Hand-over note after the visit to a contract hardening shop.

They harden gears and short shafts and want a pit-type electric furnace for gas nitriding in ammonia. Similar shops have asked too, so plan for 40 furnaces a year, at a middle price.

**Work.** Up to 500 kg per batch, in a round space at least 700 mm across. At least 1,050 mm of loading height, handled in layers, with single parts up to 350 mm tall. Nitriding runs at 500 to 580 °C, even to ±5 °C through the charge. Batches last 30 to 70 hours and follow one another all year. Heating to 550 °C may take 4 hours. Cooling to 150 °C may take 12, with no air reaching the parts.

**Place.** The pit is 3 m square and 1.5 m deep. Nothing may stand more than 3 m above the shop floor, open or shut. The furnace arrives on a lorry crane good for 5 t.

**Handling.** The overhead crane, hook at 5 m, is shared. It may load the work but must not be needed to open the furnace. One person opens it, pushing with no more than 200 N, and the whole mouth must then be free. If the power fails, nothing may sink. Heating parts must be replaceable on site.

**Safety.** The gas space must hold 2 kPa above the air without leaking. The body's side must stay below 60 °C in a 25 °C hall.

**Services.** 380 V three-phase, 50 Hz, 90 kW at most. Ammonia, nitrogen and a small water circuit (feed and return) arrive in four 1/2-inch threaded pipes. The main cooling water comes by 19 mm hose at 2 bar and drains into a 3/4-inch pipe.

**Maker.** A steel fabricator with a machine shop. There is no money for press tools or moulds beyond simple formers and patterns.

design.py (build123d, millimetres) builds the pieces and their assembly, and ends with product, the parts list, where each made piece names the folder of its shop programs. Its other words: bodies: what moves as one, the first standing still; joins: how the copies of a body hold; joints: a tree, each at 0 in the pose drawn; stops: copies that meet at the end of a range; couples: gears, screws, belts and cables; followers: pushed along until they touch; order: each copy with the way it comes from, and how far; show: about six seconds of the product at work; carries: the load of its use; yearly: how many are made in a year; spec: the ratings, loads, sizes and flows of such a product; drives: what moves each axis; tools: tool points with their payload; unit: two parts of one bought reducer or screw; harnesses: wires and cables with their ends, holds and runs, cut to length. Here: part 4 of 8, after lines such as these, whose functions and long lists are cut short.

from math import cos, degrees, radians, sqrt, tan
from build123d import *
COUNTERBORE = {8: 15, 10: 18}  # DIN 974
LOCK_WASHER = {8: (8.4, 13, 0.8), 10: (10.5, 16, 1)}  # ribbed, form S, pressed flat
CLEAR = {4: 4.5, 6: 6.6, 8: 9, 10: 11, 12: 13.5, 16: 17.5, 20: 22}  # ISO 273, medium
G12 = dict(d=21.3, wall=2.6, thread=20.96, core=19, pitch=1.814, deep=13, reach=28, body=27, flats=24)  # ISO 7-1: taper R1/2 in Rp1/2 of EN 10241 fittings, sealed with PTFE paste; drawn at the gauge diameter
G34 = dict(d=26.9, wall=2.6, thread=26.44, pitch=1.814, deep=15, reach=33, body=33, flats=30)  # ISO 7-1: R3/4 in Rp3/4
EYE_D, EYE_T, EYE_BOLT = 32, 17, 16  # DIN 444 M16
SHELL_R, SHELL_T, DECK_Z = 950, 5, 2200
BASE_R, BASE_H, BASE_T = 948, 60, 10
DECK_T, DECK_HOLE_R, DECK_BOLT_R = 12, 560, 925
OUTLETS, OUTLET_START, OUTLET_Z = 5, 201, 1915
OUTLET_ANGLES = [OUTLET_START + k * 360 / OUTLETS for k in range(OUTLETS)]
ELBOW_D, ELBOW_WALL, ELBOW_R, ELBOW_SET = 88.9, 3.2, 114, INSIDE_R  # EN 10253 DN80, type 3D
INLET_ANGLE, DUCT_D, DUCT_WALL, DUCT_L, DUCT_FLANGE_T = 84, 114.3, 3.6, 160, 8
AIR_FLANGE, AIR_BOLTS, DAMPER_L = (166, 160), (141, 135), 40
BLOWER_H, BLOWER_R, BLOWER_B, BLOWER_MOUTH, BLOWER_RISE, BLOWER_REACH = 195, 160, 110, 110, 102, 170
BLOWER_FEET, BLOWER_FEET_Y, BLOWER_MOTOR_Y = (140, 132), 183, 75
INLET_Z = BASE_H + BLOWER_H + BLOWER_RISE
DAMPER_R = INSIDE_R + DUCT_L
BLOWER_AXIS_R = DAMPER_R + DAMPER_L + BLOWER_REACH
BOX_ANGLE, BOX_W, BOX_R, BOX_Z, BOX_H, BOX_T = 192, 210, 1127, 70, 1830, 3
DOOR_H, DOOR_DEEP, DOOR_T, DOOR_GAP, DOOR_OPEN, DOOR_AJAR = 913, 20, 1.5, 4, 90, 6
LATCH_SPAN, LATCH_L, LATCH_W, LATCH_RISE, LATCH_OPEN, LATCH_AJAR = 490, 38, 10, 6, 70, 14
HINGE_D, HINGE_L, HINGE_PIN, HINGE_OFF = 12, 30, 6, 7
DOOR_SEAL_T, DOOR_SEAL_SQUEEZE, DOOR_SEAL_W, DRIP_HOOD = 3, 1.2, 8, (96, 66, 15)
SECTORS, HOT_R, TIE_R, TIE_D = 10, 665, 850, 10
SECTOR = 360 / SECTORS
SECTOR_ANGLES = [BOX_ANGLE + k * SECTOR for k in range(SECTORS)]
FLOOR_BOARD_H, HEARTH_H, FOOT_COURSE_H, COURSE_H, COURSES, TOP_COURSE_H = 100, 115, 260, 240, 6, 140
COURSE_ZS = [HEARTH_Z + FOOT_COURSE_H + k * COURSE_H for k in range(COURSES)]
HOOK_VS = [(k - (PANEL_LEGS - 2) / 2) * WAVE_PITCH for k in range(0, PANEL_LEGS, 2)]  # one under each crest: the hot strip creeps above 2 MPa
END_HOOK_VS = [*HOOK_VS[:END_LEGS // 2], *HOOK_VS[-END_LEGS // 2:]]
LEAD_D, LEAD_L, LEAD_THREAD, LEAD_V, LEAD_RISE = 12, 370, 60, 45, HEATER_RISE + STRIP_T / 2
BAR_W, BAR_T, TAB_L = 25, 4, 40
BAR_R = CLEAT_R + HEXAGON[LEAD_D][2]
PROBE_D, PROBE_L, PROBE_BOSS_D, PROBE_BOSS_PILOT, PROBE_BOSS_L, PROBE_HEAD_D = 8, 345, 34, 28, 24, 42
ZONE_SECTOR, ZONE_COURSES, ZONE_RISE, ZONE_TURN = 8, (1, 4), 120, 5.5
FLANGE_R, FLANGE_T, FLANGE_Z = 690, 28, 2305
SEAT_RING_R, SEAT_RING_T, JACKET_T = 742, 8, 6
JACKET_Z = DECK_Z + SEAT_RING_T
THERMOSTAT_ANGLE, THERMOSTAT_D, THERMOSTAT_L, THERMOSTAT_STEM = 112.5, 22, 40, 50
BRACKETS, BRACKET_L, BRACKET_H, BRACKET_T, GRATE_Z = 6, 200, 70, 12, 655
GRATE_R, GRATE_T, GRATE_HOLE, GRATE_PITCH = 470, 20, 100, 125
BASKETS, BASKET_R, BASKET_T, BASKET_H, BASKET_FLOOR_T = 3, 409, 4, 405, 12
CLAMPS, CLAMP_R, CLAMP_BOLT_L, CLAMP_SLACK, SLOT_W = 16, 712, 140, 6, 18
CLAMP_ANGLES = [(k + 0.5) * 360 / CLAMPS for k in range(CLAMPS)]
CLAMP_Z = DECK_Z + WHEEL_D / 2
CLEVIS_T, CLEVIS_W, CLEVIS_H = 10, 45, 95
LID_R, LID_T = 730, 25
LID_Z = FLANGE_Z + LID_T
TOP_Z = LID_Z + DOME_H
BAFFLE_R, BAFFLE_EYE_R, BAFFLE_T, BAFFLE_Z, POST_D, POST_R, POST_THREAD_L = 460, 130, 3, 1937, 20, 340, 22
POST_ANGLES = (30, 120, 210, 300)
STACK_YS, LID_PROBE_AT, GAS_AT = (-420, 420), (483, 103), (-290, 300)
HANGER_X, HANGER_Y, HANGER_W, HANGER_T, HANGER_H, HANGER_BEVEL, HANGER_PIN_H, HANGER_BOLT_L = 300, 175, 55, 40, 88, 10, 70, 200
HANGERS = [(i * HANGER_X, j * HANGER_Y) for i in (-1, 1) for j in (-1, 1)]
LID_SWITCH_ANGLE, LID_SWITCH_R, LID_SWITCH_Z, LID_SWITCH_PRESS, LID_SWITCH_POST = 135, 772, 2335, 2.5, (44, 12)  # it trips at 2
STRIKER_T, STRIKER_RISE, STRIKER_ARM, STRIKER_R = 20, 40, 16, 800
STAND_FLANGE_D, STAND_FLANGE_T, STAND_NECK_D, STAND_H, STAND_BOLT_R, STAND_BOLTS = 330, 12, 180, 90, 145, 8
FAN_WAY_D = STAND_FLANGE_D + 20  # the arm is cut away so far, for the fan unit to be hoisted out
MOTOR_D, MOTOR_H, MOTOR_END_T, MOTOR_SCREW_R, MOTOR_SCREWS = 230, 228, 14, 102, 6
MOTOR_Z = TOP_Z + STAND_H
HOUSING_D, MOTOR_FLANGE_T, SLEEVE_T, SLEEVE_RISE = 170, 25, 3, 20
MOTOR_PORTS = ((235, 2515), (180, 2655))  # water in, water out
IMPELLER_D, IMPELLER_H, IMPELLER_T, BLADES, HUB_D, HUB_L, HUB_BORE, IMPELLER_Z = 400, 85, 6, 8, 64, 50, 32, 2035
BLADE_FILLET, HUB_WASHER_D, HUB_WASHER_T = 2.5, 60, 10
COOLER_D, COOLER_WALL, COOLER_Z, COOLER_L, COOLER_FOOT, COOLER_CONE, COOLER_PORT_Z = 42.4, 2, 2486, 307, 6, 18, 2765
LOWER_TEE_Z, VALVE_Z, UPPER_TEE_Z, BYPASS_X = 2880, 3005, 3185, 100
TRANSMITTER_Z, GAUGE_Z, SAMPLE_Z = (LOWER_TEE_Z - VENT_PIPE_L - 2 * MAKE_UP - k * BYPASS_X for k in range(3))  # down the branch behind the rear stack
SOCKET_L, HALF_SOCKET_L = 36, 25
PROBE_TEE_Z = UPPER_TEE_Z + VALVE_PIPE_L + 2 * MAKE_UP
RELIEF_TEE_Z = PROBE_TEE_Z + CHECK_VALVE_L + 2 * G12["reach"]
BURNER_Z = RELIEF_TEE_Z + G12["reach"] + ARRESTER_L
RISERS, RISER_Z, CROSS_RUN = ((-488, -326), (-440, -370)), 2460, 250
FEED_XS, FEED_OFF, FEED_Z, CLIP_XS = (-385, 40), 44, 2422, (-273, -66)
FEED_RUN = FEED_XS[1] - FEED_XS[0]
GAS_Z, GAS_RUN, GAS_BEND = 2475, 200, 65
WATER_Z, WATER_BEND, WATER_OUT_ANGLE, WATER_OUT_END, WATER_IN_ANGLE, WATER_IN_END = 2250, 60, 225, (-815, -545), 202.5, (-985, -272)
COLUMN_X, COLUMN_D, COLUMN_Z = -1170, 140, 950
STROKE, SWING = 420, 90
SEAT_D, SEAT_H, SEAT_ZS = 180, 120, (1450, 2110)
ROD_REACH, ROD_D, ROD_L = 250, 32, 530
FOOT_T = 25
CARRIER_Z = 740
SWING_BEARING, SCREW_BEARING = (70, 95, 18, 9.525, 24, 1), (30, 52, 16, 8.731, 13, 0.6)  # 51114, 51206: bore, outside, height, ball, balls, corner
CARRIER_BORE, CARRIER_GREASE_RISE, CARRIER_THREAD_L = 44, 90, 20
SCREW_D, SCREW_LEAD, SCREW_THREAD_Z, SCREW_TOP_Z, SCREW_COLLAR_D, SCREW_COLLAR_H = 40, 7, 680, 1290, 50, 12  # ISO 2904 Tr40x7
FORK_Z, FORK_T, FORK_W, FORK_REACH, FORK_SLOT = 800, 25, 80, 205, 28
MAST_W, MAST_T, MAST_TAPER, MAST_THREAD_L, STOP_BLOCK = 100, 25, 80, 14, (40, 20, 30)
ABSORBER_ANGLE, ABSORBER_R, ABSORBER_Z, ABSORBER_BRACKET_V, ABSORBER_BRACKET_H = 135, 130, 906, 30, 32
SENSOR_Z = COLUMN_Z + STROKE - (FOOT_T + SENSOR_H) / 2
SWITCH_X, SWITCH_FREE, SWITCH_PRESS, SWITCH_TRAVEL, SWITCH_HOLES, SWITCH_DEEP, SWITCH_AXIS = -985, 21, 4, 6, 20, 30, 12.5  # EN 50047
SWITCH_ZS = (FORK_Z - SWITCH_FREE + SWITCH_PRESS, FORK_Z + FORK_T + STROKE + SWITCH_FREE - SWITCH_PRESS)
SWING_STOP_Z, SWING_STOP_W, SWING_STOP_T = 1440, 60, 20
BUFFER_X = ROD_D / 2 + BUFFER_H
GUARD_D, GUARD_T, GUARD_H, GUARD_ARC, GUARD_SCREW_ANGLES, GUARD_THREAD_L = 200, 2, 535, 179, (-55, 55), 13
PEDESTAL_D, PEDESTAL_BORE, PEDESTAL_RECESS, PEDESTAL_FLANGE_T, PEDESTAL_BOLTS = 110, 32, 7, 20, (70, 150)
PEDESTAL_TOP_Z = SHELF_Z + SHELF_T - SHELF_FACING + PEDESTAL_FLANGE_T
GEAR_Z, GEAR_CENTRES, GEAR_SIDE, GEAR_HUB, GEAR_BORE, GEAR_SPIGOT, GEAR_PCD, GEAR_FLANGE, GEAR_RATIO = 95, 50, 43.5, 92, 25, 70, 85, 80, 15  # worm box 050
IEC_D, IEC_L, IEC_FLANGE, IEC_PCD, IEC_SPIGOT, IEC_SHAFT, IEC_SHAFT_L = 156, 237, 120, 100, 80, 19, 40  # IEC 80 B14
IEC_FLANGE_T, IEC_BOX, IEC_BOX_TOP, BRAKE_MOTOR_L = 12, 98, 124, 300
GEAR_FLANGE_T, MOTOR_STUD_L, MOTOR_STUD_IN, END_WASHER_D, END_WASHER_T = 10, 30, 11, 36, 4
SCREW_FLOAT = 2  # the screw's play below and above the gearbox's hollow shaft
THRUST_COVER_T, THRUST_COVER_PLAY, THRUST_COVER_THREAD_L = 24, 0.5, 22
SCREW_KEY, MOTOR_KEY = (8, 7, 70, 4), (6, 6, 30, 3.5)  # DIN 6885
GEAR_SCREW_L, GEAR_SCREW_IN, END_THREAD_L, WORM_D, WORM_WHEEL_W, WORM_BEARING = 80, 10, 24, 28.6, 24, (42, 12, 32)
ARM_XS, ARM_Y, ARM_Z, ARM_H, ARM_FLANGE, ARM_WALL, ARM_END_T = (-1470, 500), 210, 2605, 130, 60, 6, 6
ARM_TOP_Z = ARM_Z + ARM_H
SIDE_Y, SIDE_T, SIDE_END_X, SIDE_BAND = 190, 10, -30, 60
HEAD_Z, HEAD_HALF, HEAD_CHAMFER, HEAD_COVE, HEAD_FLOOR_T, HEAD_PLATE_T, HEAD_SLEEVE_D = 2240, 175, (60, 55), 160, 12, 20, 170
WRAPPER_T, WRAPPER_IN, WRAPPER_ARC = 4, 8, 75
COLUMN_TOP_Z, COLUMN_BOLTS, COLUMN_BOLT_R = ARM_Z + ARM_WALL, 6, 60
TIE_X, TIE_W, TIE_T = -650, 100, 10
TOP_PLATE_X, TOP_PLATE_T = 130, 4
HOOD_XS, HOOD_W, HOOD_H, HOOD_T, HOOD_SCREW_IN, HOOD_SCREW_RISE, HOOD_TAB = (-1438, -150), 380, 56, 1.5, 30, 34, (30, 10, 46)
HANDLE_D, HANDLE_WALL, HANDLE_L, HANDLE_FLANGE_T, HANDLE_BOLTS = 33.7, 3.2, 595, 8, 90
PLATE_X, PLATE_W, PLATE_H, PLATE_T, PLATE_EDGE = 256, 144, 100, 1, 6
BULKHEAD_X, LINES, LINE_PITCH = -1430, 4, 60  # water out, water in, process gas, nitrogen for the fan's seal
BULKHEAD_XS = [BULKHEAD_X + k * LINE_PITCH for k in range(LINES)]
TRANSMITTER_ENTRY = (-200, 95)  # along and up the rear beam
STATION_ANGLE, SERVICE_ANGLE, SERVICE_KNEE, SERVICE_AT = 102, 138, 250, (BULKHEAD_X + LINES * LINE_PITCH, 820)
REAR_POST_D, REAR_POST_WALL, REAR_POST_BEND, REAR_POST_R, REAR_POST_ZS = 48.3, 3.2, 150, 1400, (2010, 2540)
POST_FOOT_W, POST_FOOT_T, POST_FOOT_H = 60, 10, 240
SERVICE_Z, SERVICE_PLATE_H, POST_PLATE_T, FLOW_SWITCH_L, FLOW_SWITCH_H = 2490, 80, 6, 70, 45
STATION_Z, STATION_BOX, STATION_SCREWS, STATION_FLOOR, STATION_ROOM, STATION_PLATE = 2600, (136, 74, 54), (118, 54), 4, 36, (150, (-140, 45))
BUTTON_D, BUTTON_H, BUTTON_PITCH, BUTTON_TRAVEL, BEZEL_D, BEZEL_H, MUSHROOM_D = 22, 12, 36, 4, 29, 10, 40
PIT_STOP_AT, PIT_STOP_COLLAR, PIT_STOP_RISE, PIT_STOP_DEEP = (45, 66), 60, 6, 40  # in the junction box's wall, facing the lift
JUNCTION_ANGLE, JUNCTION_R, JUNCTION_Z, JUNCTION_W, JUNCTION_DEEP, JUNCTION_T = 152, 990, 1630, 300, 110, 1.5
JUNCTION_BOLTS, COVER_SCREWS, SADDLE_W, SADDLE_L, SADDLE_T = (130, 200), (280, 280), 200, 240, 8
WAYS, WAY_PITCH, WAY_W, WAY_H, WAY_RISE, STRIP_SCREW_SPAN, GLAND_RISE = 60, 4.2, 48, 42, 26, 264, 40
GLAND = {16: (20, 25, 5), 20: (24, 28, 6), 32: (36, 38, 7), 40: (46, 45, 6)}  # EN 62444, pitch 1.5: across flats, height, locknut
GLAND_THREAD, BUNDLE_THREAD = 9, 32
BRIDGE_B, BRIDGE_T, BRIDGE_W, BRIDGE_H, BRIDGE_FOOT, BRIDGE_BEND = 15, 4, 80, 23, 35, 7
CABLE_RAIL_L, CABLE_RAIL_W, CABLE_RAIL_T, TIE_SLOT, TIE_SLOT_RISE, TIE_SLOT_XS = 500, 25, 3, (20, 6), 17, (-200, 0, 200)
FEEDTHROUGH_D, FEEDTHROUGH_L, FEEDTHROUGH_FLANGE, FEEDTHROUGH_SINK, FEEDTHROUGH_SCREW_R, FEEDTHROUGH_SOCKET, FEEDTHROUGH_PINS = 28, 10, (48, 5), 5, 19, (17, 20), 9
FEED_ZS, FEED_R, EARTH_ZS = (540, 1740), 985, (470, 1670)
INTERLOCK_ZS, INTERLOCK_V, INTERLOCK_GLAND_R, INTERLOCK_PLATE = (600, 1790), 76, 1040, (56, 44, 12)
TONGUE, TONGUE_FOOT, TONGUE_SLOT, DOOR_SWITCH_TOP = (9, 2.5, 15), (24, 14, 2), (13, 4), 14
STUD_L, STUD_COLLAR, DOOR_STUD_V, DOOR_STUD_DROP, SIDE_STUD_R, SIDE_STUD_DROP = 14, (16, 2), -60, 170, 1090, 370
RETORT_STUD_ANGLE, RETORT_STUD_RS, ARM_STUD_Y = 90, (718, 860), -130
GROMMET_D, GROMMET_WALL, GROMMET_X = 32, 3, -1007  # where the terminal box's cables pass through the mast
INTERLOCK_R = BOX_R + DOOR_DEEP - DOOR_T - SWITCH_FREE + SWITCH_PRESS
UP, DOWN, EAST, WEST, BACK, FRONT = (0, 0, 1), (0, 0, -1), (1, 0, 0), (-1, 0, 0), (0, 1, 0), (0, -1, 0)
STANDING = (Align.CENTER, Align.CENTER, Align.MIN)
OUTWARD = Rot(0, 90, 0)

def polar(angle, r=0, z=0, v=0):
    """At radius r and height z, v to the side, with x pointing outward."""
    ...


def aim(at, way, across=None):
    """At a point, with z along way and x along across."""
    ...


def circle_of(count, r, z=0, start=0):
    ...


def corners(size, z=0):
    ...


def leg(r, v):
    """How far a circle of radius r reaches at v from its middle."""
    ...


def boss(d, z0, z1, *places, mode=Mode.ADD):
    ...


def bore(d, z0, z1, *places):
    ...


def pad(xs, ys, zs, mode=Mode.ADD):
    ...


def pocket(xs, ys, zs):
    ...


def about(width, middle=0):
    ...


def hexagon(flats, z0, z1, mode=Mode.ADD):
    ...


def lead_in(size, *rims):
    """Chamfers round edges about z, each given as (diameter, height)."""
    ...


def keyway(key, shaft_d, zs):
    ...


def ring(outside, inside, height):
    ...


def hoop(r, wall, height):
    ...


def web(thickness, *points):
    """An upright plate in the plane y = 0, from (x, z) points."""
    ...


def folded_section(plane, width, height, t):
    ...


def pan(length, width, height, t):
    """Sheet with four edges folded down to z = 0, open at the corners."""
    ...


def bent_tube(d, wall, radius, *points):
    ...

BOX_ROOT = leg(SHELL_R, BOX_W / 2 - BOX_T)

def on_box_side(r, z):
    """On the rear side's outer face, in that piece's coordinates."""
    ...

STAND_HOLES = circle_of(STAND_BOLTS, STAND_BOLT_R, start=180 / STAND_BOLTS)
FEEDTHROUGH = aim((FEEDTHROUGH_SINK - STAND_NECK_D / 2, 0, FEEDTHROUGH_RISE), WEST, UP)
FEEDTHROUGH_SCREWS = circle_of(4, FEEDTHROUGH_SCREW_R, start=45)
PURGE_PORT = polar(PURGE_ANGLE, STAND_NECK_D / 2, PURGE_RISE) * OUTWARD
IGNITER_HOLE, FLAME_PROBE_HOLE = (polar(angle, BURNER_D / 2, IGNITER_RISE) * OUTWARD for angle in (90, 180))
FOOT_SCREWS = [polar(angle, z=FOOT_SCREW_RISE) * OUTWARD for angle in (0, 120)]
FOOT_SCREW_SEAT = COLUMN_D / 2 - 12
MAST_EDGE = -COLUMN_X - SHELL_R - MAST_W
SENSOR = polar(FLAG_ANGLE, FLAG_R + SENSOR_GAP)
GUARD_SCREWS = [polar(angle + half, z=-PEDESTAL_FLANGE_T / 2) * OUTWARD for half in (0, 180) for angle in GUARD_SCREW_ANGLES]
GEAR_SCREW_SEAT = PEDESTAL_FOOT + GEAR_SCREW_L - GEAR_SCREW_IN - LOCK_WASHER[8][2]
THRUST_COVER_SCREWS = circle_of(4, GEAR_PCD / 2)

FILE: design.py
def make_thrust_cover():
    """It holds the screw's collar down when the lid lands on something, and keeps that pull off the gearbox."""
    with BuildPart() as part:
        add(ring(PEDESTAL_D, SCREW_D + 2, THRUST_COVER_T))
        bore(SCREW_BEARING[1] + 2, 0, SCREW_COLLAR_H + THRUST_COVER_PLAY)
        bore(CLEAR[8], 0, THRUST_COVER_T, *THRUST_COVER_SCREWS)
        bore(COUNTERBORE[8], 0, THRUST_COVER_T, *circle_of(4, GEAR_PCD / 2, start=45))  # the gearbox's screws are reached through these
    return part.part


def make_screw_guard():
    with BuildPart() as part:
        with BuildSketch(Plane.XZ.rotated((0, 0, -GUARD_ARC / 2))):
            with Locations((GUARD_D / 2 - GUARD_T, -PEDESTAL_FLANGE_T)):
                Rectangle(GUARD_T, GUARD_H, align=Align.MIN)
        revolve(axis=Axis.Z, revolution_arc=GUARD_ARC)
        bore(CLEAR[6], 0, GUARD_D, *GUARD_SCREWS[:2])
    return part.part


WORM_FACE = aim((GEAR_CENTRES, GEAR_FLANGE, 0), FRONT, UP)  # where the motor's flange seats on the gearbox


def make_gearbox_housing():
    """The output runs along z, the worm along y."""
    with BuildPart() as part:
        pad((-60, 84), about(120), about(48))
        pad((-60, -53), about(120), about(2 * GEAR_SIDE))
        pad((77, 84), about(96), about(2 * GEAR_SIDE))
        boss(74, *about(2 * GEAR_SIDE))
        boss(21, *about(2 * GEAR_SIDE), *circle_of(4, GEAR_PCD / 2, start=45))
        boss(GEAR_SPIGOT, *about(GEAR_HUB))
        boss(37, 0, 22, WORM_FACE)
        boss(IEC_FLANGE, 0, GEAR_FLANGE_T, WORM_FACE)
        bore(IEC_SPIGOT, 0, 5, WORM_FACE)
        bore(WORM_D + 0.2, 0, 134, WORM_FACE)
        bore(WORM_BEARING[0] + 0.2, *about(WORM_BEARING[1] + 0.2, WORM_BEARING[2]), WORM_FACE)
        bore(2 * GEAR_CENTRES - WORM_D + 4, *about(WORM_WHEEL_W + 0.2))
        bore(CLEAR[6], 0, GEAR_FLANGE_T, *[WORM_FACE * place for place in circle_of(4, IEC_PCD / 2, start=45)])
        bore(8, GEAR_SIDE - 12, GEAR_SIDE, *circle_of(4, GEAR_PCD / 2, start=45))
        bore(40.2, *about(GEAR_HUB))
    return part.part


def make_gearbox_hollow_shaft():
    with BuildPart() as part:
        boss(40, *about(GEAR_HUB))
        boss(2 * GEAR_CENTRES - WORM_D - 0.4, *about(WORM_WHEEL_W))
        bore(GEAR_BORE, *about(GEAR_HUB))
        keyway(SCREW_KEY, GEAR_BORE, about(GEAR_HUB))
    return part.part


def make_gearbox_worm():
    with BuildPart() as part:
        boss(WORM_D, 6, 133.8)
        boss(WORM_BEARING[0], *about(*WORM_BEARING[1:]))
        bore(IEC_SHAFT, 6, IEC_SHAFT_L + 1)
        keyway(MOTOR_KEY, IEC_SHAFT, (6, IEC_SHAFT_L))
    return part.part


def make_lift_motor():
    front = -0.19 * IEC_D - IEC_FLANGE_T
    box = front - 0.62 * IEC_BOX
    with BuildPart() as part:
        with BuildSketch(Plane.XY.offset(front)):
            Circle(0.44 * IEC_D)
            with PolarLocations(0.45 * IEC_D, 36):
                Rectangle(0.1 * IEC_D, 0.018 * IEC_D)
            Circle(IEC_D / 2, mode=Mode.INTERSECT)
        extrude(amount=0.4 * IEC_D - IEC_L - front)
        boss(0.96 * IEC_D, front - 0.12 * IEC_D, front)  # front shield
        boss(IEC_FLANGE, front, 0)
        boss(IEC_SPIGOT, 0, 3)
        bore(6, -IEC_FLANGE_T, 0, *circle_of(4, IEC_PCD / 2, start=45))
        pad(about(IEC_BOX), (0.4 * IEC_D - 1, IEC_BOX_TOP - 1), about(IEC_BOX, box))  # terminal box
        pad(about(IEC_BOX + 4), (IEC_BOX_TOP - 8, IEC_BOX_TOP), about(IEC_BOX + 4, box))
        boss(0.16 * IEC_BOX_TOP, -3, 3, aim((IEC_BOX / 2, (IEC_BOX_TOP + IEC_D / 2) / 2 - 4, box), EAST))  # cable entry
        bore(IEC_SHAFT + 0.2, -IEC_L, 3)
    return part.part


def make_lift_motor_cowl():
    with BuildPart() as part:
        boss(IEC_D, -BRAKE_MOTOR_L, 0.4 * IEC_D - IEC_L)
        fillet(part.edges().group_by(Axis.Z)[0], 0.05 * IEC_D)
        bore(0.94 * IEC_D, 3 - BRAKE_MOTOR_L, 0)
        with BuildSketch(Plane.XY.offset(-BRAKE_MOTOR_L)):  # air grille
            for share in (0.36, 0.3, 0.24, 0.18, 0.12):
                Circle(IEC_D * (share + 0.018))
                Circle(IEC_D * (share - 0.018), mode=Mode.SUBTRACT)
            with PolarLocations(0, 3):
                Rectangle(IEC_D, 0.04 * IEC_D, mode=Mode.SUBTRACT)
        extrude(amount=4, mode=Mode.SUBTRACT)
    return part.part


def make_lift_motor_shaft():
    fan = 0.2 * IEC_D - BRAKE_MOTOR_L
    with BuildPart() as part:
        boss(IEC_SHAFT, 0.1 * IEC_D - BRAKE_MOTOR_L, IEC_SHAFT_L)
        chamfer(part.edges().group_by(Axis.Z)[-1], 0.05 * IEC_SHAFT)
        pad(about(MOTOR_KEY[0]), (0, IEC_SHAFT / 2 + MOTOR_KEY[1] - MOTOR_KEY[3]), about(MOTOR_KEY[2], IEC_SHAFT_L / 2))
        bore(6, IEC_SHAFT_L - 12, IEC_SHAFT_L)
        boss(0.2 * IEC_D, *about(0.16 * IEC_D, fan))
        with Locations(*circle_of(7, 0.22 * IEC_D, fan)):
            Box(0.28 * IEC_D, 3, 0.16 * IEC_D)
    return part.part


# ---- Arm
ARM_MIDDLE_Z = ARM_Z + ARM_H / 2
PLATE_SCREWS = corners((PLATE_W - 2 * PLATE_EDGE, PLATE_H - 2 * PLATE_EDGE))


def arm_channel(side):
    """The web's outside lies at y = 0; the flanges point toward the arm's middle."""
    with BuildPart() as part:
        pad(ARM_XS, about(ARM_FLANGE, -side * ARM_FLANGE / 2), (0, ARM_H))
        pocket(ARM_XS, about(ARM_FLANGE, -side * (ARM_FLANGE / 2 + ARM_WALL)), (ARM_WALL, ARM_H - ARM_WALL))
        bore(CLEAR[EYE_BOLT], 0, ARM_WALL, *[Pos(x, side * (HANGER_Y - ARM_Y)) for x in (-HANGER_X, HANGER_X)])
        bore(FAN_WAY_D, 0, ARM_H, Pos(0, -side * ARM_Y))
    return part.part


def make_front_beam():
    with BuildPart() as part:
        add(arm_channel(-1))
        bore(4, -ARM_WALL, 0, *[aim((PLATE_X, 0, ARM_H / 2), FRONT, EAST) * place for place in PLATE_SCREWS])
    return part.part


def on_rear_beam(x, z):
    """On the web's outer face, in that piece's coordinates."""
    return aim((x, 0, z), BACK, EAST)


BEAM_ENTRY = on_rear_beam(*TRANSMITTER_ENTRY)


def make_rear_beam():
    with BuildPart() as part:
        add(arm_channel(1))
        bore(G12["body"], -ARM_WALL, 0, *[on_rear_beam(x, ARM_H / 2) for x in BULKHEAD_XS])
        bore(16, -ARM_WALL, 0, BEAM_ENTRY)
    return part.part


def make_head_side():
    top = ARM_Z - HEAD_Z
    band = top - SIDE_BAND
    with BuildPart() as part:
        with BuildSketch(Plane.XZ):
            with BuildLine():
                Polyline((0, 0), (HEAD_HALF - HEAD_CHAMFER[0], 0), (HEAD_HALF, HEAD_CHAMFER[1]), (HEAD_HALF, band - HEAD_COVE))
                RadiusArc((HEAD_HALF, band - HEAD_COVE), (HEAD_HALF + HEAD_COVE, band), HEAD_COVE)
                Polyline((HEAD_HALF + HEAD_COVE, band), (SIDE_END_X - COLUMN_X, band), (SIDE_END_X - COLUMN_X, top), (0, top))
                mirror(about=Plane.YZ)
            make_face()
        extrude(amount=SIDE_T / 2, both=True)
        split(bisect_by=Plane.YZ.offset(ARM_XS[0] - COLUMN_X))
    return part.part


WRAPPER_RUN = [(HEAD_HALF - HEAD_CHAMFER[0], HEAD_FLOOR_T), (HEAD_HALF - WRAPPER_IN, HEAD_CHAMFER[1] + WRAPPER_T), (HEAD_HALF - WRAPPER_IN, ARM_Z - SIDE_BAND - HEAD_COVE - HEAD_Z)]


def make_head_wrapper():
    with BuildPart() as part:
        with BuildSketch(Plane.XZ):
            with BuildLine():
                FilletPolyline(*WRAPPER_RUN, radius=2 * WRAPPER_T)
                CenterArc((HEAD_HALF + HEAD_COVE, WRAPPER_RUN[-1][1]), HEAD_COVE + WRAPPER_IN, 180, -WRAPPER_ARC)
                offset(amount=WRAPPER_T, side=Side.RIGHT)
            make_face()
        extrude(amount=SIDE_Y, both=True)
    return part.part


def make_head_floor():
    with BuildPart() as part:
        pad(about(2 * (HEAD_HALF - HEAD_CHAMFER[0])), about(2 * SIDE_Y), (0, HEAD_FLOOR_T))
        bore(HEAD_SLEEVE_D + 0.2, 0, HEAD_FLOOR_T)
    return part.part


def make_head_sleeve():
    return ring(HEAD_SLEEVE_D, COLUMN_D + 0.1, COLUMN_TOP_Z - HEAD_Z)


def make_head_plate():
    with BuildPart() as part:
        pad(about(2 * HEAD_HALF), about(2 * (ARM_Y - ARM_WALL)), (0, HEAD_PLATE_T))
        bore(CLEAR[12], 0, HEAD_PLATE_T, *circle_of(COLUMN_BOLTS, COLUMN_BOLT_R))
        bore(BUNDLE_THREAD, 0, HEAD_PLATE_T)
    return part.part


def make_arm_tie():
    with BuildPart() as part:
        pad(about(TIE_W), about(2 * (ARM_Y - ARM_WALL)), (0, TIE_T))
    return part.part


def make_tail_plate():
    with BuildPart() as part:
        pad(about(ARM_H), about(2 * ARM_Y), (0, ARM_END_T))
    return part.part


def make_nose_plate():
    with BuildPart() as part:
        add(make_tail_plate())
        bore(CLEAR[10], 0, ARM_END_T, *corners((HANDLE_BOLTS, HANDLE_BOLTS)))
    return part.part


def make_arm_top_plate():
    with BuildPart() as part:
        pad((0, ARM_XS[1] - TOP_PLATE_X), about(2 * (ARM_Y - ARM_WALL)), (0, TOP_PLATE_T))
        bore(3 * PROBE_D, 0, TOP_PLATE_T, Pos(LID_PROBE_AT[0] - TOP_PLATE_X, LID_PROBE_AT[1]))  # to draw the lid probe
        bore(FAN_WAY_D, 0, TOP_PLATE_T, Pos(-TOP_PLATE_X, 0) * Rot(0, 0, 90))
    return part.part


HOOD_L = HOOD_XS[1] - HOOD_XS[0]
HOOD_SCREWS = [aim((x, side * HOOD_W / 2, HOOD_SCREW_RISE), (0, side, 0)) for side in (-1, 1) for x in about(HOOD_L - 2 * HOOD_SCREW_IN)]


def make_arm_hood():
    with BuildPart() as part:
        add(pan(HOOD_L, HOOD_W, HOOD_H, HOOD_T))
        bore(CLEAR[8], -HOOD_T, 0, *HOOD_SCREWS)
    return part.part


def make_hood_tab():
    with BuildPart() as part:
        Box(*HOOD_TAB, align=STANDING)
        bore(8, *about(HOOD_TAB[1]), aim((0, 0, HOOD_SCREW_RISE), BACK))
    return part.part


def make_handle():
    return hoop(HANDLE_D / 2, HANDLE_WALL, HANDLE_L)


def make_handle_flange():
    with BuildPart() as part:
        with BuildSketch():
            RectangleRounded(HANDLE_BOLTS + 32, HANDLE_BOLTS + 32, 10)
        extrude(amount=HANDLE_FLANGE_T)
        bore(CLEAR[10], 0, HANDLE_FLANGE_T, *corners((HANDLE_BOLTS, HANDLE_BOLTS)))
    return part.part


def tube_plug(d, wall):
    with BuildPart() as part:
        boss(d, 0, 7)
        fillet(part.edges().sort_by(Axis.Z)[-1], 6)
        boss(d - 2 * wall + 0.09, -14, 0)
    return part.part


def make_handle_plug():
    return tube_plug(HANDLE_D, HANDLE_WALL)


def make_rating_plate():
    with BuildPart() as part:
        with BuildSketch():
            RectangleRounded(PLATE_W, PLATE_H, 3)
        extrude(amount=PLATE_T)
        bore(CLEAR[4], 0, PLATE_T, *PLATE_SCREWS)
    return part.part


# ---- Posts behind the furnace
POST_FEET = [polar(angle, SHELL_R, REAR_POST_ZS[0]) for angle in (STATION_ANGLE, SERVICE_ANGLE)]
POST_TOPS = [polar(STATION_ANGLE, REAR_POST_R, REAR_POST_ZS[1]), Pos(*SERVICE_AT, REAR_POST_ZS[1])]
POST_RISES = (0, REAR_POST_ZS[1] - REAR_POST_ZS[0])
SERVICE_REACH = Vector(SERVICE_AT).rotate(Axis.Z, -SERVICE_ANGLE)
STATION_POST_RUN = [(POST_FOOT_T, 0, 0), *[(REAR_POST_R - SHELL_R, 0, z) for z in POST_RISES]]
SERVICE_POST_RUN = [(POST_FOOT_T, 0, 0), (SERVICE_KNEE, 0, 0), *[(SERVICE_REACH.X - SHELL_R, SERVICE_REACH.Y, z) for z in POST_RISES]]
SERVICE_HOLES = [Pos(x - SERVICE_AT[0], 0) for x in BULKHEAD_XS]


def make_post_foot():
    with BuildPart() as part:
        pad((0, POST_FOOT_T), about(POST_FOOT_W), about(POST_FOOT_H))
    return part.part


def make_station_post():
    return bent_tube(REAR_POST_D, REAR_POST_WALL, REAR_POST_BEND, *STATION_POST_RUN)


def make_service_post():
    return bent_tube(REAR_POST_D, REAR_POST_WALL, REAR_POST_BEND, *SERVICE_POST_RUN)


def make_post_plug():
    return tube_plug(REAR_POST_D, REAR_POST_WALL)


def make_station_plate():
    with BuildPart() as part:
        pad(about(STATION_PLATE[0]), STATION_PLATE[1], (-POST_PLATE_T, 0))
        fillet(part.edges().filter_by(Axis.Z), 10)
        bore(16, -POST_PLATE_T, 0)
        bore(4, -POST_PLATE_T, 0, *corners(STATION_SCREWS))
    return part.part


def make_service_plate():
    """The site's fixed pipes end in its sockets; x = 0 is the post's axis."""
    with BuildPart() as part:
        pad((-(LINES + 0.5) * LINE_PITCH, -REAR_POST_D / 2), about(SERVICE_PLATE_H), about(POST_PLATE_T))
        fillet(part.edges().filter_by(Axis.Z).group_by(Axis.X)[0], 10)
        bore(G12["body"] + 0.2, *about(POST_PLATE_T), *SERVICE_HOLES)
    return part.part


FLOW_SWITCH_HEAD = aim((0, 0, FLOW_SWITCH_L / 2), BACK)


def make_flow_switch():
    with BuildPart() as part:
        boss(THERMOSTAT_D, 0, FLOW_SWITCH_H, FLOW_SWITCH_HEAD)
        hexagon(G12["body"] + 3, 0, FLOW_SWITCH_L)
        boss(G12["thread"], -G12["deep"], 0)
        bore(12, -G12["deep"], FLOW_SWITCH_L)
        bore(G12["thread"], FLOW_SWITCH_L - G12["deep"], FLOW_SWITCH_L)
    return part.part


# ---- Electrics
def on_junction_wall(x, y, way):
    return aim((x, y, GLAND_RISE), way, UP)


JUNCTION_HOLES = {  # thread and place; y is up, x points toward the column
    **{name: (16, on_junction_wall(64 - 32 * k, -JUNCTION_W / 2, FRONT)) for k, name in enumerate(("Upper limit", "Lower limit", "Lower door", "Lift motor", "Blower"))},
    **{name: (16, on_junction_wall(-48 - 32 * k, JUNCTION_W / 2, BACK)) for k, name in enumerate(("Limit probe", "Lower zone probe", "Upper zone probe"))},
    "Upper door": (16, on_junction_wall(JUNCTION_W / 2, 100, EAST)), "Swing home": (16, on_junction_wall(JUNCTION_W / 2, -100, EAST)),
    "Water flow": (16, on_junction_wall(-JUNCTION_W / 2, -70, WEST)), "Damper": (16, on_junction_wall(-JUNCTION_W / 2, -102, WEST)),
    "Lid": (BUNDLE_THREAD, on_junction_wall(40, JUNCTION_W / 2, BACK)), "Deck": (20, on_junction_wall(-10, JUNCTION_W / 2, BACK)),
    **{name: (BUNDLE_THREAD, on_junction_wall(x, -JUNCTION_W / 2, FRONT)) for name, x in zip(("Cabinet power", "Cabinet signals"), about(210))}}
PIT_STOP_HOLE = aim((JUNCTION_W / 2, *PIT_STOP_AT), EAST, UP)
SADDLE_H = JUNCTION_R - leg(SHELL_R, SADDLE_W / 2 - SADDLE_T)


def make_junction_saddle():
    with BuildPart() as part:
        extrude(folded_section(Plane.XZ, SADDLE_W, SADDLE_H, SADDLE_T), SADDLE_L / 2, both=True)
        bore(6, 0, SADDLE_H, *corners(JUNCTION_BOLTS))
    return part.part


def make_junction_box():
    with BuildPart() as part:
        with BuildSketch():
            RectangleRounded(JUNCTION_W, JUNCTION_W, 3)
        extrude(amount=JUNCTION_DEEP)
        pocket(about(JUNCTION_W - 2 * JUNCTION_T), about(JUNCTION_W - 2 * JUNCTION_T), (JUNCTION_T, JUNCTION_DEEP))
        with Locations(*corners(COVER_SCREWS, JUNCTION_DEEP - 14)):
            Box(18, 18, 14, align=STANDING)
        bore(6, -14, 0, *corners(COVER_SCREWS, JUNCTION_DEEP))
        pad(about(STRIP_SCREW_SPAN + 16), about(35), (0, 10))  # seat of the rail
        bore(4, JUNCTION_T, 10, *[Pos(x, 0) for x in about(STRIP_SCREW_SPAN)])
        bore(CLEAR[6], 0, JUNCTION_T, *corners(JUNCTION_BOLTS))
        for size, place in JUNCTION_HOLES.values():
            bore(size + 0.5, -JUNCTION_T, 0, place)
        bore(BUTTON_D + 0.5, -JUNCTION_T, 0, PIT_STOP_HOLE)
    return part.part

def make_junction_cover():
    with BuildPart() as part:
        with BuildSketch():
            RectangleRounded(JUNCTION_W + 4, JUNCTION_W + 4, 3)
        extrude(amount=-12)
        pocket(about(JUNCTION_W + 1), about(JUNCTION_W + 1), (-12, -JUNCTION_T))
        bore(CLEAR[6], -JUNCTION_T, 0, *corners(COVER_SCREWS))
    return part.part


def make_terminal_row():
    with BuildPart() as part:
        pad(about(STRIP_SCREW_SPAN + 16), about(35), (0, 1))  # EN 60715 rail
        pad(about(WAYS * WAY_PITCH), about(WAY_W), (0, WAY_H - 10))
        with GridLocations(WAY_PITCH, 1, WAYS, 1):
            Box(WAY_PITCH - 1, 0.7 * WAY_W, WAY_H, align=STANDING)
        bore(CLEAR[4], 0, 1, *[Pos(x, 0) for x in about(STRIP_SCREW_SPAN)])
    return part.part


def make_gland(size, cable):
    flats, tall, _ = GLAND[size]
    with BuildPart() as part:
        boss(flats - 1, 0, tall)
        fillet(part.edges().sort_by(Axis.Z)[-1], 4)
        hexagon(flats, 0, 4)
        hexagon(flats, 0.35 * tall, 0.7 * tall)
        boss(size, -GLAND_THREAD, 0)
        bore(cable, 0, tall)
        bore(size - 4, -GLAND_THREAD, 0.4 * tall)
    return part.part


def make_fan_feedthrough():
    """The motor's tails are soldered and sleeved outside; it then goes straight in, without turning."""
    with BuildPart() as part:
        boss(FEEDTHROUGH_D - 0.1, -FEEDTHROUGH_L, 0)
        lead_in(1, (FEEDTHROUGH_D - 0.1, -FEEDTHROUGH_L))
        for d, tall in (FEEDTHROUGH_FLANGE, FEEDTHROUGH_SOCKET):
            boss(d, 0, tall)
        bore(CLEAR[4], 0, FEEDTHROUGH_FLANGE[1], *FEEDTHROUGH_SCREWS)
    return part.part


def make_gland_nut(size):
    flats, _, tall = GLAND[size]
    with BuildPart() as part:
        hexagon(flats + 2, 0, tall)
        bore(size, 0, tall)
    return part.part


def make_mast_grommet():
    with BuildPart() as part:
        boss(GROMMET_D + 0.4, -MAST_T - GROMMET_WALL, 0)
        chamfer(part.edges().sort_by(Axis.Z)[0], 1.5)
        boss(GROMMET_D + 2 * GROMMET_WALL, 0, GROMMET_WALL)
        bore(GROMMET_D - 2 * GROMMET_WALL, -2 * MAST_T, MAST_T)
    return part.part


def make_cable_rail():
    with BuildPart() as part:
        with BuildSketch(Plane.XZ):
            Rectangle(CABLE_RAIL_L, CABLE_RAIL_W, align=(Align.CENTER, Align.MIN))
            with Locations(*[(x, TIE_SLOT_RISE) for x in TIE_SLOT_XS]):
                SlotOverall(*TIE_SLOT, mode=Mode.SUBTRACT)
        extrude(amount=CABLE_RAIL_T / 2, both=True)
        pad(about(CABLE_RAIL_L), (0, CABLE_RAIL_W - CABLE_RAIL_T / 2), (0, CABLE_RAIL_T))
    return part.part


def make_cable_bridge():
    half = [(BRIDGE_W / 2 + BRIDGE_FOOT, BRIDGE_T / 2), (BRIDGE_W / 2, BRIDGE_T / 2), (BRIDGE_W / 2, BRIDGE_H)]
    with BuildPart() as part:
        with BuildLine(Plane.XZ) as path:
            FilletPolyline(*half, *[(-x, z) for x, z in reversed(half)], radius=BRIDGE_BEND)
        with BuildSketch(Plane.YZ.offset(half[0][0])):
            Rectangle(BRIDGE_B, BRIDGE_T, align=(Align.CENTER, Align.MIN))
        sweep(path=path.wire())
    return part.part


def make_interlock_plate():
    """The switch's holes lie on y = 0; the edge at -x is welded to the box."""
    edge = INTERLOCK_V + BOX_T - BOX_W / 2
    with BuildPart() as part:
        pad((edge, edge + INTERLOCK_PLATE[1]), (7 - INTERLOCK_PLATE[0], 7), (-INTERLOCK_PLATE[2], 0))
        pocket((edge, edge + DOOR_SEAL_W), (-5, 7), (-INTERLOCK_PLATE[2], 0))  # clears the door's seal
        bore(4, -INTERLOCK_PLATE[2], 0, *[Pos(x, 0) for x in about(SWITCH_HOLES)])
    return part.part


TONGUE_ROOT = SWITCH_FREE - SWITCH_PRESS
TONGUE_TIP = TONGUE_ROOT - TONGUE[2]


def make_door_switch():
    """Only the door's tongue fits its slot; as the tongue leaves, it drags the contacts open."""
    with BuildPart() as part:
        pad(about(31), (-55, DOOR_SWITCH_TOP), (0, SWITCH_DEEP))
        fillet(part.edges().filter_by(Axis.Z), 2)
        bore(4.3, 0, SWITCH_DEEP, *[Pos(x, 0) for x in about(SWITCH_HOLES)])
        bore(20, -55, -46, aim((0, 0, SWITCH_DEEP / 2), BACK))
        bore(8.2, -13 - SWITCH_TRAVEL, TONGUE_TIP + SWITCH_PRESS + 0.1, aim((0, 0, SWITCH_AXIS), BACK))
        pocket(about(TONGUE_SLOT[0]), (-2, DOOR_SWITCH_TOP), about(TONGUE_SLOT[1], SWITCH_AXIS))
    return part.part


def make_door_switch_plunger():
    with BuildPart() as part:
        boss(8, -12, TONGUE_TIP + SWITCH_PRESS, aim((0, 0, SWITCH_AXIS), BACK))
    return part.part


def make_door_tongue():
    with BuildPart() as part:
        pad(about(TONGUE[0]), (TONGUE_TIP, TONGUE_ROOT), about(TONGUE[1], SWITCH_AXIS))
        pocket(about(TONGUE[0] / 2), (TONGUE_TIP + 2, TONGUE_TIP + 6), (0, SWITCH_DEEP))  # the switch's cam hooks in here
        pad(about(TONGUE_FOOT[0]), (TONGUE_ROOT - TONGUE_FOOT[2], TONGUE_ROOT), about(TONGUE_FOOT[1], SWITCH_AXIS))
    return part.part


def make_lid_switch_post():
    """The switch's holes lie on y = 0; the end at -y stands on the deck."""
    wide, t = LID_SWITCH_POST
    with BuildPart() as part:
        with BuildSketch():
            Polygon(*[(x, DECK_Z - LID_SWITCH_Z) for x in about(2.5 * wide)], *[(x, 10) for x in reversed(about(wide))], align=None)
        extrude(amount=-t)
        bore(4, -t, 0, *[Pos(x, 0) for x in about(SWITCH_HOLES)])
    return part.part


STRIKER_HOLE = Pos(LID_SWITCH_R + SWITCH_AXIS - LID_R, 0, STRIKER_RISE + STRIKER_ARM)


def make_lid_striker():
    """Its screw is set to close the lid switch in the last 0.5, which only the clamps can draw against the seal."""
    heel, tip, top = FLANGE_R - LID_R, STRIKER_R - LID_R, STRIKER_RISE + STRIKER_ARM
    with BuildPart() as part:
        add(web(STRIKER_T, (heel, 0), (0, 0), (0, STRIKER_RISE), (tip, STRIKER_RISE), (tip, top), (heel / 2, top)))
        bore(10, -STRIKER_ARM, 0, STRIKER_HOLE)
    return part.part


BUTTON_PLACES = [Pos(k * BUTTON_PITCH, 0, STATION_BOX[2]) for k in (-1, 0, 1)]  # raise, lower, emergency stop


def make_button_box():
    wide, tall, deep = STATION_BOX
    with BuildPart() as part:
        with BuildSketch():
            RectangleRounded(wide, tall, 6)
        extrude(amount=deep)
        fillet(part.edges().group_by(Axis.Z)[-1], 2)
        boss(BEZEL_D, 0, BEZEL_H, *BUTTON_PLACES)
        bore(BUTTON_D + 0.2, -BUTTON_TRAVEL, BEZEL_H, *BUTTON_PLACES)
        bore(CLEAR[4], 0, deep, *corners(STATION_SCREWS))
        bore(9, STATION_FLOOR, deep, *corners(STATION_SCREWS))
        bore(STATION_ROOM, 0, STATION_ROOM)  # rear entry to the terminals
    return part.part


def make_lift_button():
    with BuildPart() as part:
        boss(BUTTON_D, 0, BUTTON_H)
        fillet(part.edges().sort_by(Axis.Z)[-1], 1)
    return part.part


def make_stop_button():
    under = BEZEL_H + 2 * BUTTON_TRAVEL
    with BuildPart() as part:
        boss(MUSHROOM_D, under, under + BUTTON_H)
        fillet(part.edges().sort_by(Axis.Z)[-1], 7)
        boss(BUTTON_D, 0, under)
    return part.part


def make_pit_stop_body():
    with BuildPart() as part:
        boss(BUTTON_D, -PIT_STOP_DEEP, 0)
        boss(PIT_STOP_COLLAR, 0, JUNCTION_T)
        boss(BEZEL_D, 0, PIT_STOP_RISE + BEZEL_H)
        bore(BUTTON_D + 0.2, PIT_STOP_RISE - BUTTON_TRAVEL, PIT_STOP_RISE + BEZEL_H)
    return part.part


def make_pit_stop_nut():
    with BuildPart() as part:
        hexagon(BEZEL_D - 2, 0, PIT_STOP_RISE)
        bore(BUTTON_D, 0, PIT_STOP_RISE)
    return part.part


# ---- Where the pieces go
def placed(piece, places):
    return [place * piece for place in places]


def height(z):
    return Pos(0, 0, z)


def on_column(z, x=0, y=0):
    return Pos(COLUMN_X + x, y, z)


def on_washers(d, seats):
    return [seat * height(LOCK_WASHER[d][2]) for seat in seats]


def swung(place, angle):
    """A turn about the z axis of a place."""
    return place * Rot(0, 0, angle) * place.inverse()


FLIP = Rot(180, 0, 0)
JOINT_ANGLES = [angle + SECTOR / 2 for angle in SECTOR_ANGLES]
WALL_CELLS = [(course, k) for course in range(COURSES) for k in range(1, SECTORS) if not (k == ZONE_SECTOR and course in ZONE_COURSES)]
HOOK_CELLS = [(course, k, v) for course in range(COURSES) for k in range(SECTORS) for v in (HOOK_VS if k else END_HOOK_VS)]
LEADS = [polar(BOX_ANGLE, 0, z + LEAD_RISE, v) * OUTWARD for z in COURSE_ZS for v in (-LEAD_V, LEAD_V)]
CLEATS = [polar(BOX_ANGLE, 0, z + LEAD_RISE) * OUTWARD for z in COURSE_ZS]
OUTLET_TOPS = [polar(angle, ELBOW_SET + ELBOW_R, OUTLET_Z + ELBOW_R) for angle in OUTLET_ANGLES]
DUCT = polar(INLET_ANGLE, 0, INLET_Z) * OUTWARD
BLOWER = polar(INLET_ANGLE, BLOWER_AXIS_R, BASE_H + BLOWER_H)
STOOL = polar(INLET_ANGLE, BLOWER_AXIS_R, 0, BLOWER_FEET_Y)
DOOR_ZS = about(DOOR_H + DOOR_GAP, BOX_Z + BOX_H / 2)
DOOR_POSES = (DOOR_AJAR, 0)
DOOR_AXIS = polar(BOX_ANGLE, BOX_R, 0, -BOX_W / 2 - HINGE_OFF)
DOOR_PLACES = [swung(DOOR_AXIS, -pose) * polar(BOX_ANGLE, BOX_R + DOOR_SEAL_T, z) * OUTWARD for z, pose in zip(DOOR_ZS, DOOR_POSES)]
DOOR_FITTINGS = [(z, pose) for middle, pose in zip(DOOR_ZS, DOOR_POSES) for z in about(LATCH_SPAN, middle)]
LATCHES = [polar(BOX_ANGLE, BOX_R - LATCH_L, z, BOX_W / 2 + LATCH_RISE) for z, _ in DOOR_FITTINGS]
CLAMP_PIVOTS = [polar(angle, CLAMP_R, CLAMP_Z) for angle in CLAMP_ANGLES]
CLAMP_GRIP, HANGER_GRIP = SLOT_W + 2 * CLEVIS_T + 0.5, HANGER_W + 0.5
WASHER_OUT = LID_Z - CLAMP_Z + CLAMP_SLACK
BASKET_ZS = [GRATE_Z + GRATE_T + k * BASKET_H for k in range(BASKETS)]
HANGER_PIVOTS = [Pos(x, y, TOP_Z + HANGER_PIN_H) for x, y in HANGERS]
IMPELLER_NUT = height(IMPELLER_Z - HUB_L - HUB_WASHER_T) * FLIP
MOTOR_SOCKETS = [polar(angle, MOTOR_D / 2 - SLEEVE_T - 2, z) * OUTWARD for angle, z in MOTOR_PORTS]
BULKHEADS = [aim((x, ARM_Y + (SOCKET_L - ARM_WALL) / 2, ARM_MIDDLE_Z), FRONT, EAST) for x in BULKHEAD_XS]
SERVICE = aim((*SERVICE_AT, SERVICE_Z), FRONT, EAST)
SERVICE_SOCKETS = [SERVICE * place * height(-SOCKET_L / 2) for place in SERVICE_HOLES]
FLOW_SWITCH = SERVICE_SOCKETS[0] * polar(180, z=SOCKET_L)
ANGLE_TAILS = [aim(place.position, BACK, DOWN) for place in BULKHEADS]
JACKET_SOCKET = polar(THERMOSTAT_ANGLE, FLANGE_R - JACKET_T, WATER_Z) * OUTWARD
FAN_PLUG = height(TOP_Z) * FEEDTHROUGH
GAS_SOCKET = Pos(GAS_AT[0] + GAS_RUN - G12["deep"], GAS_AT[1], GAS_Z) * OUTWARD
STACK, REAR_STACK = (Pos(0, y) for y in STACK_YS)
COOLERS = [STACK * height(COOLER_Z), REAR_STACK * polar(-90, z=COOLER_Z)]
BRANCH = REAR_STACK * Pos(0, BYPASS_X)
IGNITER, FLAME_PROBE = (STACK * height(BURNER_Z) * place for place in (IGNITER_HOLE, FLAME_PROBE_HOLE))
PROBE_TEE, RELIEF_TEE = STACK * polar(180, z=PROBE_TEE_Z), STACK * polar(90, z=RELIEF_TEE_Z)
SAMPLE_LINE, SAMPLE_COCK = (BRANCH * aim((0, k * BYPASS_X, SAMPLE_Z), BACK, WEST) for k in range(2))
HYDROGEN_PROBE = PROBE_TEE * OUTWARD * height(G12["reach"])
GAUGE, TRANSMITTER = (BRANCH * polar(angle, G12["reach"], z) * OUTWARD for angle, z in ((90, GAUGE_Z), (180, TRANSMITTER_Z)))
FEED_YS = [y + FEED_OFF for y in STACK_YS]
HOSE_ELBOWS = [*[aim((x, y + CROSS_RUN, RISER_Z), UP, FRONT) for x, y in RISERS],
               aim((FEED_XS[0], FEED_YS[0] + CROSS_RUN, FEED_Z), UP, FRONT), aim((FEED_XS[0], FEED_YS[1] - FEED_RUN, FEED_Z), UP, BACK)]
HOSE_TAILS = [*[place * height(G12["reach"]) for place in HOSE_ELBOWS], *[place * height(HALF_SOCKET_L) for place in MOTOR_SOCKETS],
              *[place * height(SOCKET_L) for place in (GAS_SOCKET, *BULKHEADS)], height(TOP_Z) * PURGE_PORT,
              FLOW_SWITCH * height(FLOW_SWITCH_L), *[place * height(SOCKET_L) for place in SERVICE_SOCKETS[1:]]]
LID_TAILS = len(HOSE_TAILS) - LINES
DROP = aim((*WATER_IN_END, WATER_Z - G34["reach"] + G34["deep"]), DOWN, EAST)
WATER_OUT = aim((WATER_OUT_END[0] + G34["deep"], WATER_OUT_END[1], WATER_Z), WEST)
BUFFER = on_column(SWING_STOP_Z + SWING_STOP_T / 2, BUFFER_X, ROD_REACH) * OUTWARD * FLIP
HOME_SENSOR = on_column(SENSOR_Z) * SENSOR
ABSORBER = on_column(ABSORBER_Z) * polar(ABSORBER_ANGLE) * aim((ABSORBER_R, 0, 0), BACK, EAST)
LID_SWITCH = polar(LID_SWITCH_ANGLE) * aim((LID_SWITCH_R, 0, LID_SWITCH_Z), EAST, BACK)
STRIKER = polar(LID_SWITCH_ANGLE, LID_R, LID_Z)
SWITCHES = [aim((SWITCH_X, MAST_T / 2, z), BACK, across) for z, across in zip(SWITCH_ZS, (WEST, EAST))]
GREASE_ZS = [*[z + SEAT_H / 2 for z in SEAT_ZS], CARRIER_Z + CARRIER_GREASE_RISE]
GEARBOX = on_column(GEAR_Z)
LIFT_MOTOR = GEARBOX * WORM_FACE
PEDESTAL = on_column(PEDESTAL_TOP_Z)
BAFFLE_SEATS = [polar(angle, POST_R, BAFFLE_Z) * FLIP for angle in POST_ANGLES]
STAND_SEATS = [place * height(TOP_Z + STAND_FLANGE_T) for place in STAND_HOLES]
MOTOR_SEATS = [*[place * FLIP for place in circle_of(MOTOR_SCREWS, MOTOR_SCREW_R, MOTOR_Z - MOTOR_END_T)], *circle_of(MOTOR_SCREWS, MOTOR_SCREW_R, MOTOR_Z + MOTOR_H + MOTOR_END_T)]
FOOT_SEATS = [on_column(COLUMN_Z) * place * height(FOOT_SCREW_SEAT) for place in FOOT_SCREWS]
GEAR_SEATS = [PEDESTAL * place for place in circle_of(4, GEAR_PCD / 2, GEAR_SCREW_SEAT, 45)]
END_SEAT = GEARBOX * height(-GEAR_HUB / 2 - SCREW_FLOAT - END_WASHER_T) * FLIP
FLANGE_SEATS = [LIFT_MOTOR * place for place in circle_of(4, IEC_PCD / 2, GEAR_FLANGE_T, 45)]
STOP_BLOCKS = [on_column(z, MAST_EDGE + STOP_BLOCK[0] / 2, y) for y in about(MAST_T + STOP_BLOCK[1]) for z in (FORK_Z - STOP_BLOCK[2], FORK_Z + FORK_T + STROKE)]
SWING_BLOCK = on_column(COLUMN_Z - FOOT_T - STOP_BLOCK[2]) * polar(ABSORBER_ANGLE, ABSORBER_R, v=-STOP_BLOCK[1] / 2)
HOOD = Pos(sum(HOOD_XS) / 2, 0, ARM_TOP_Z)
NOSE = Pos(ARM_XS[1], 0, ARM_MIDDLE_Z) * OUTWARD
RATING_PLATE = aim((PLATE_X, -ARM_Y, ARM_MIDDLE_Z), FRONT, EAST)
REAR_BEAM = Pos(0, ARM_Y, ARM_Z)
STATION = polar(STATION_ANGLE) * aim((REAR_POST_R + REAR_POST_D / 2 + POST_PLATE_T, 0, STATION_Z), EAST, BACK)
STATION_GLAND, BEAM_GLAND = STATION * height(-POST_PLATE_T) * FLIP, REAR_BEAM * BEAM_ENTRY * height(-ARM_WALL) * FLIP
GLAND_SIDE, PLAIN_SIDE = (polar(BOX_ANGLE, BOX_ROOT, BOX_Z, v) for v in about(BOX_W - BOX_T))
INTERLOCKS = [polar(BOX_ANGLE, INTERLOCK_R, z, INTERLOCK_V) * polar(-90) for z in INTERLOCK_ZS]
SWITCH_PLACES, PLUNGER_POSES = [*SWITCHES, *INTERLOCKS, LID_SWITCH], (SWITCH_PRESS, 0, 0, SWITCH_PRESS, LID_SWITCH_PRESS)
PLUNGER_PLACES = [place * Pos(0, -pose) for place, pose in zip(SWITCH_PLACES, PLUNGER_POSES)]
TAB_BOLTS = [lead * Pos(TAB_L, 0, BAR_R + BAR_T) for lead in LEADS[::2]]
TAB_SEATS = [place * height(-BAR_T) * FLIP for place in TAB_BOLTS]
EARTH_STUDS = [place * height(STUD_COLLAR[1]) for place in (
    *[swung(DOOR_AXIS, -pose) * polar(BOX_ANGLE, BOX_R + DOOR_DEEP - DOOR_T, z - DOOR_STUD_DROP, DOOR_STUD_V) * OUTWARD * FLIP for z, pose in zip(DOOR_ZS, DOOR_POSES)],
    *[GLAND_SIDE * on_box_side(SIDE_STUD_R, z - SIDE_STUD_DROP) * height(-BOX_T) * FLIP for z in DOOR_ZS],
    *[polar(RETORT_STUD_ANGLE, r, z) for r, z in zip(RETORT_STUD_RS, (JACKET_Z, DECK_Z))], Pos(TIE_X, ARM_STUD_Y, ARM_Z + ARM_WALL + TIE_T),
    *[GLAND_SIDE * on_box_side(SIDE_STUD_R, z) * height(-BOX_T) * FLIP for z in EARTH_ZS])]
DECK_BOLTS = [polar(angle, DECK_BOLT_R, DECK_Z) for angle in JOINT_ANGLES]
DUCT_BOLTS = [DUCT * place * FLIP for place in corners(AIR_BOLTS, DAMPER_R - DUCT_FLANGE_T)]
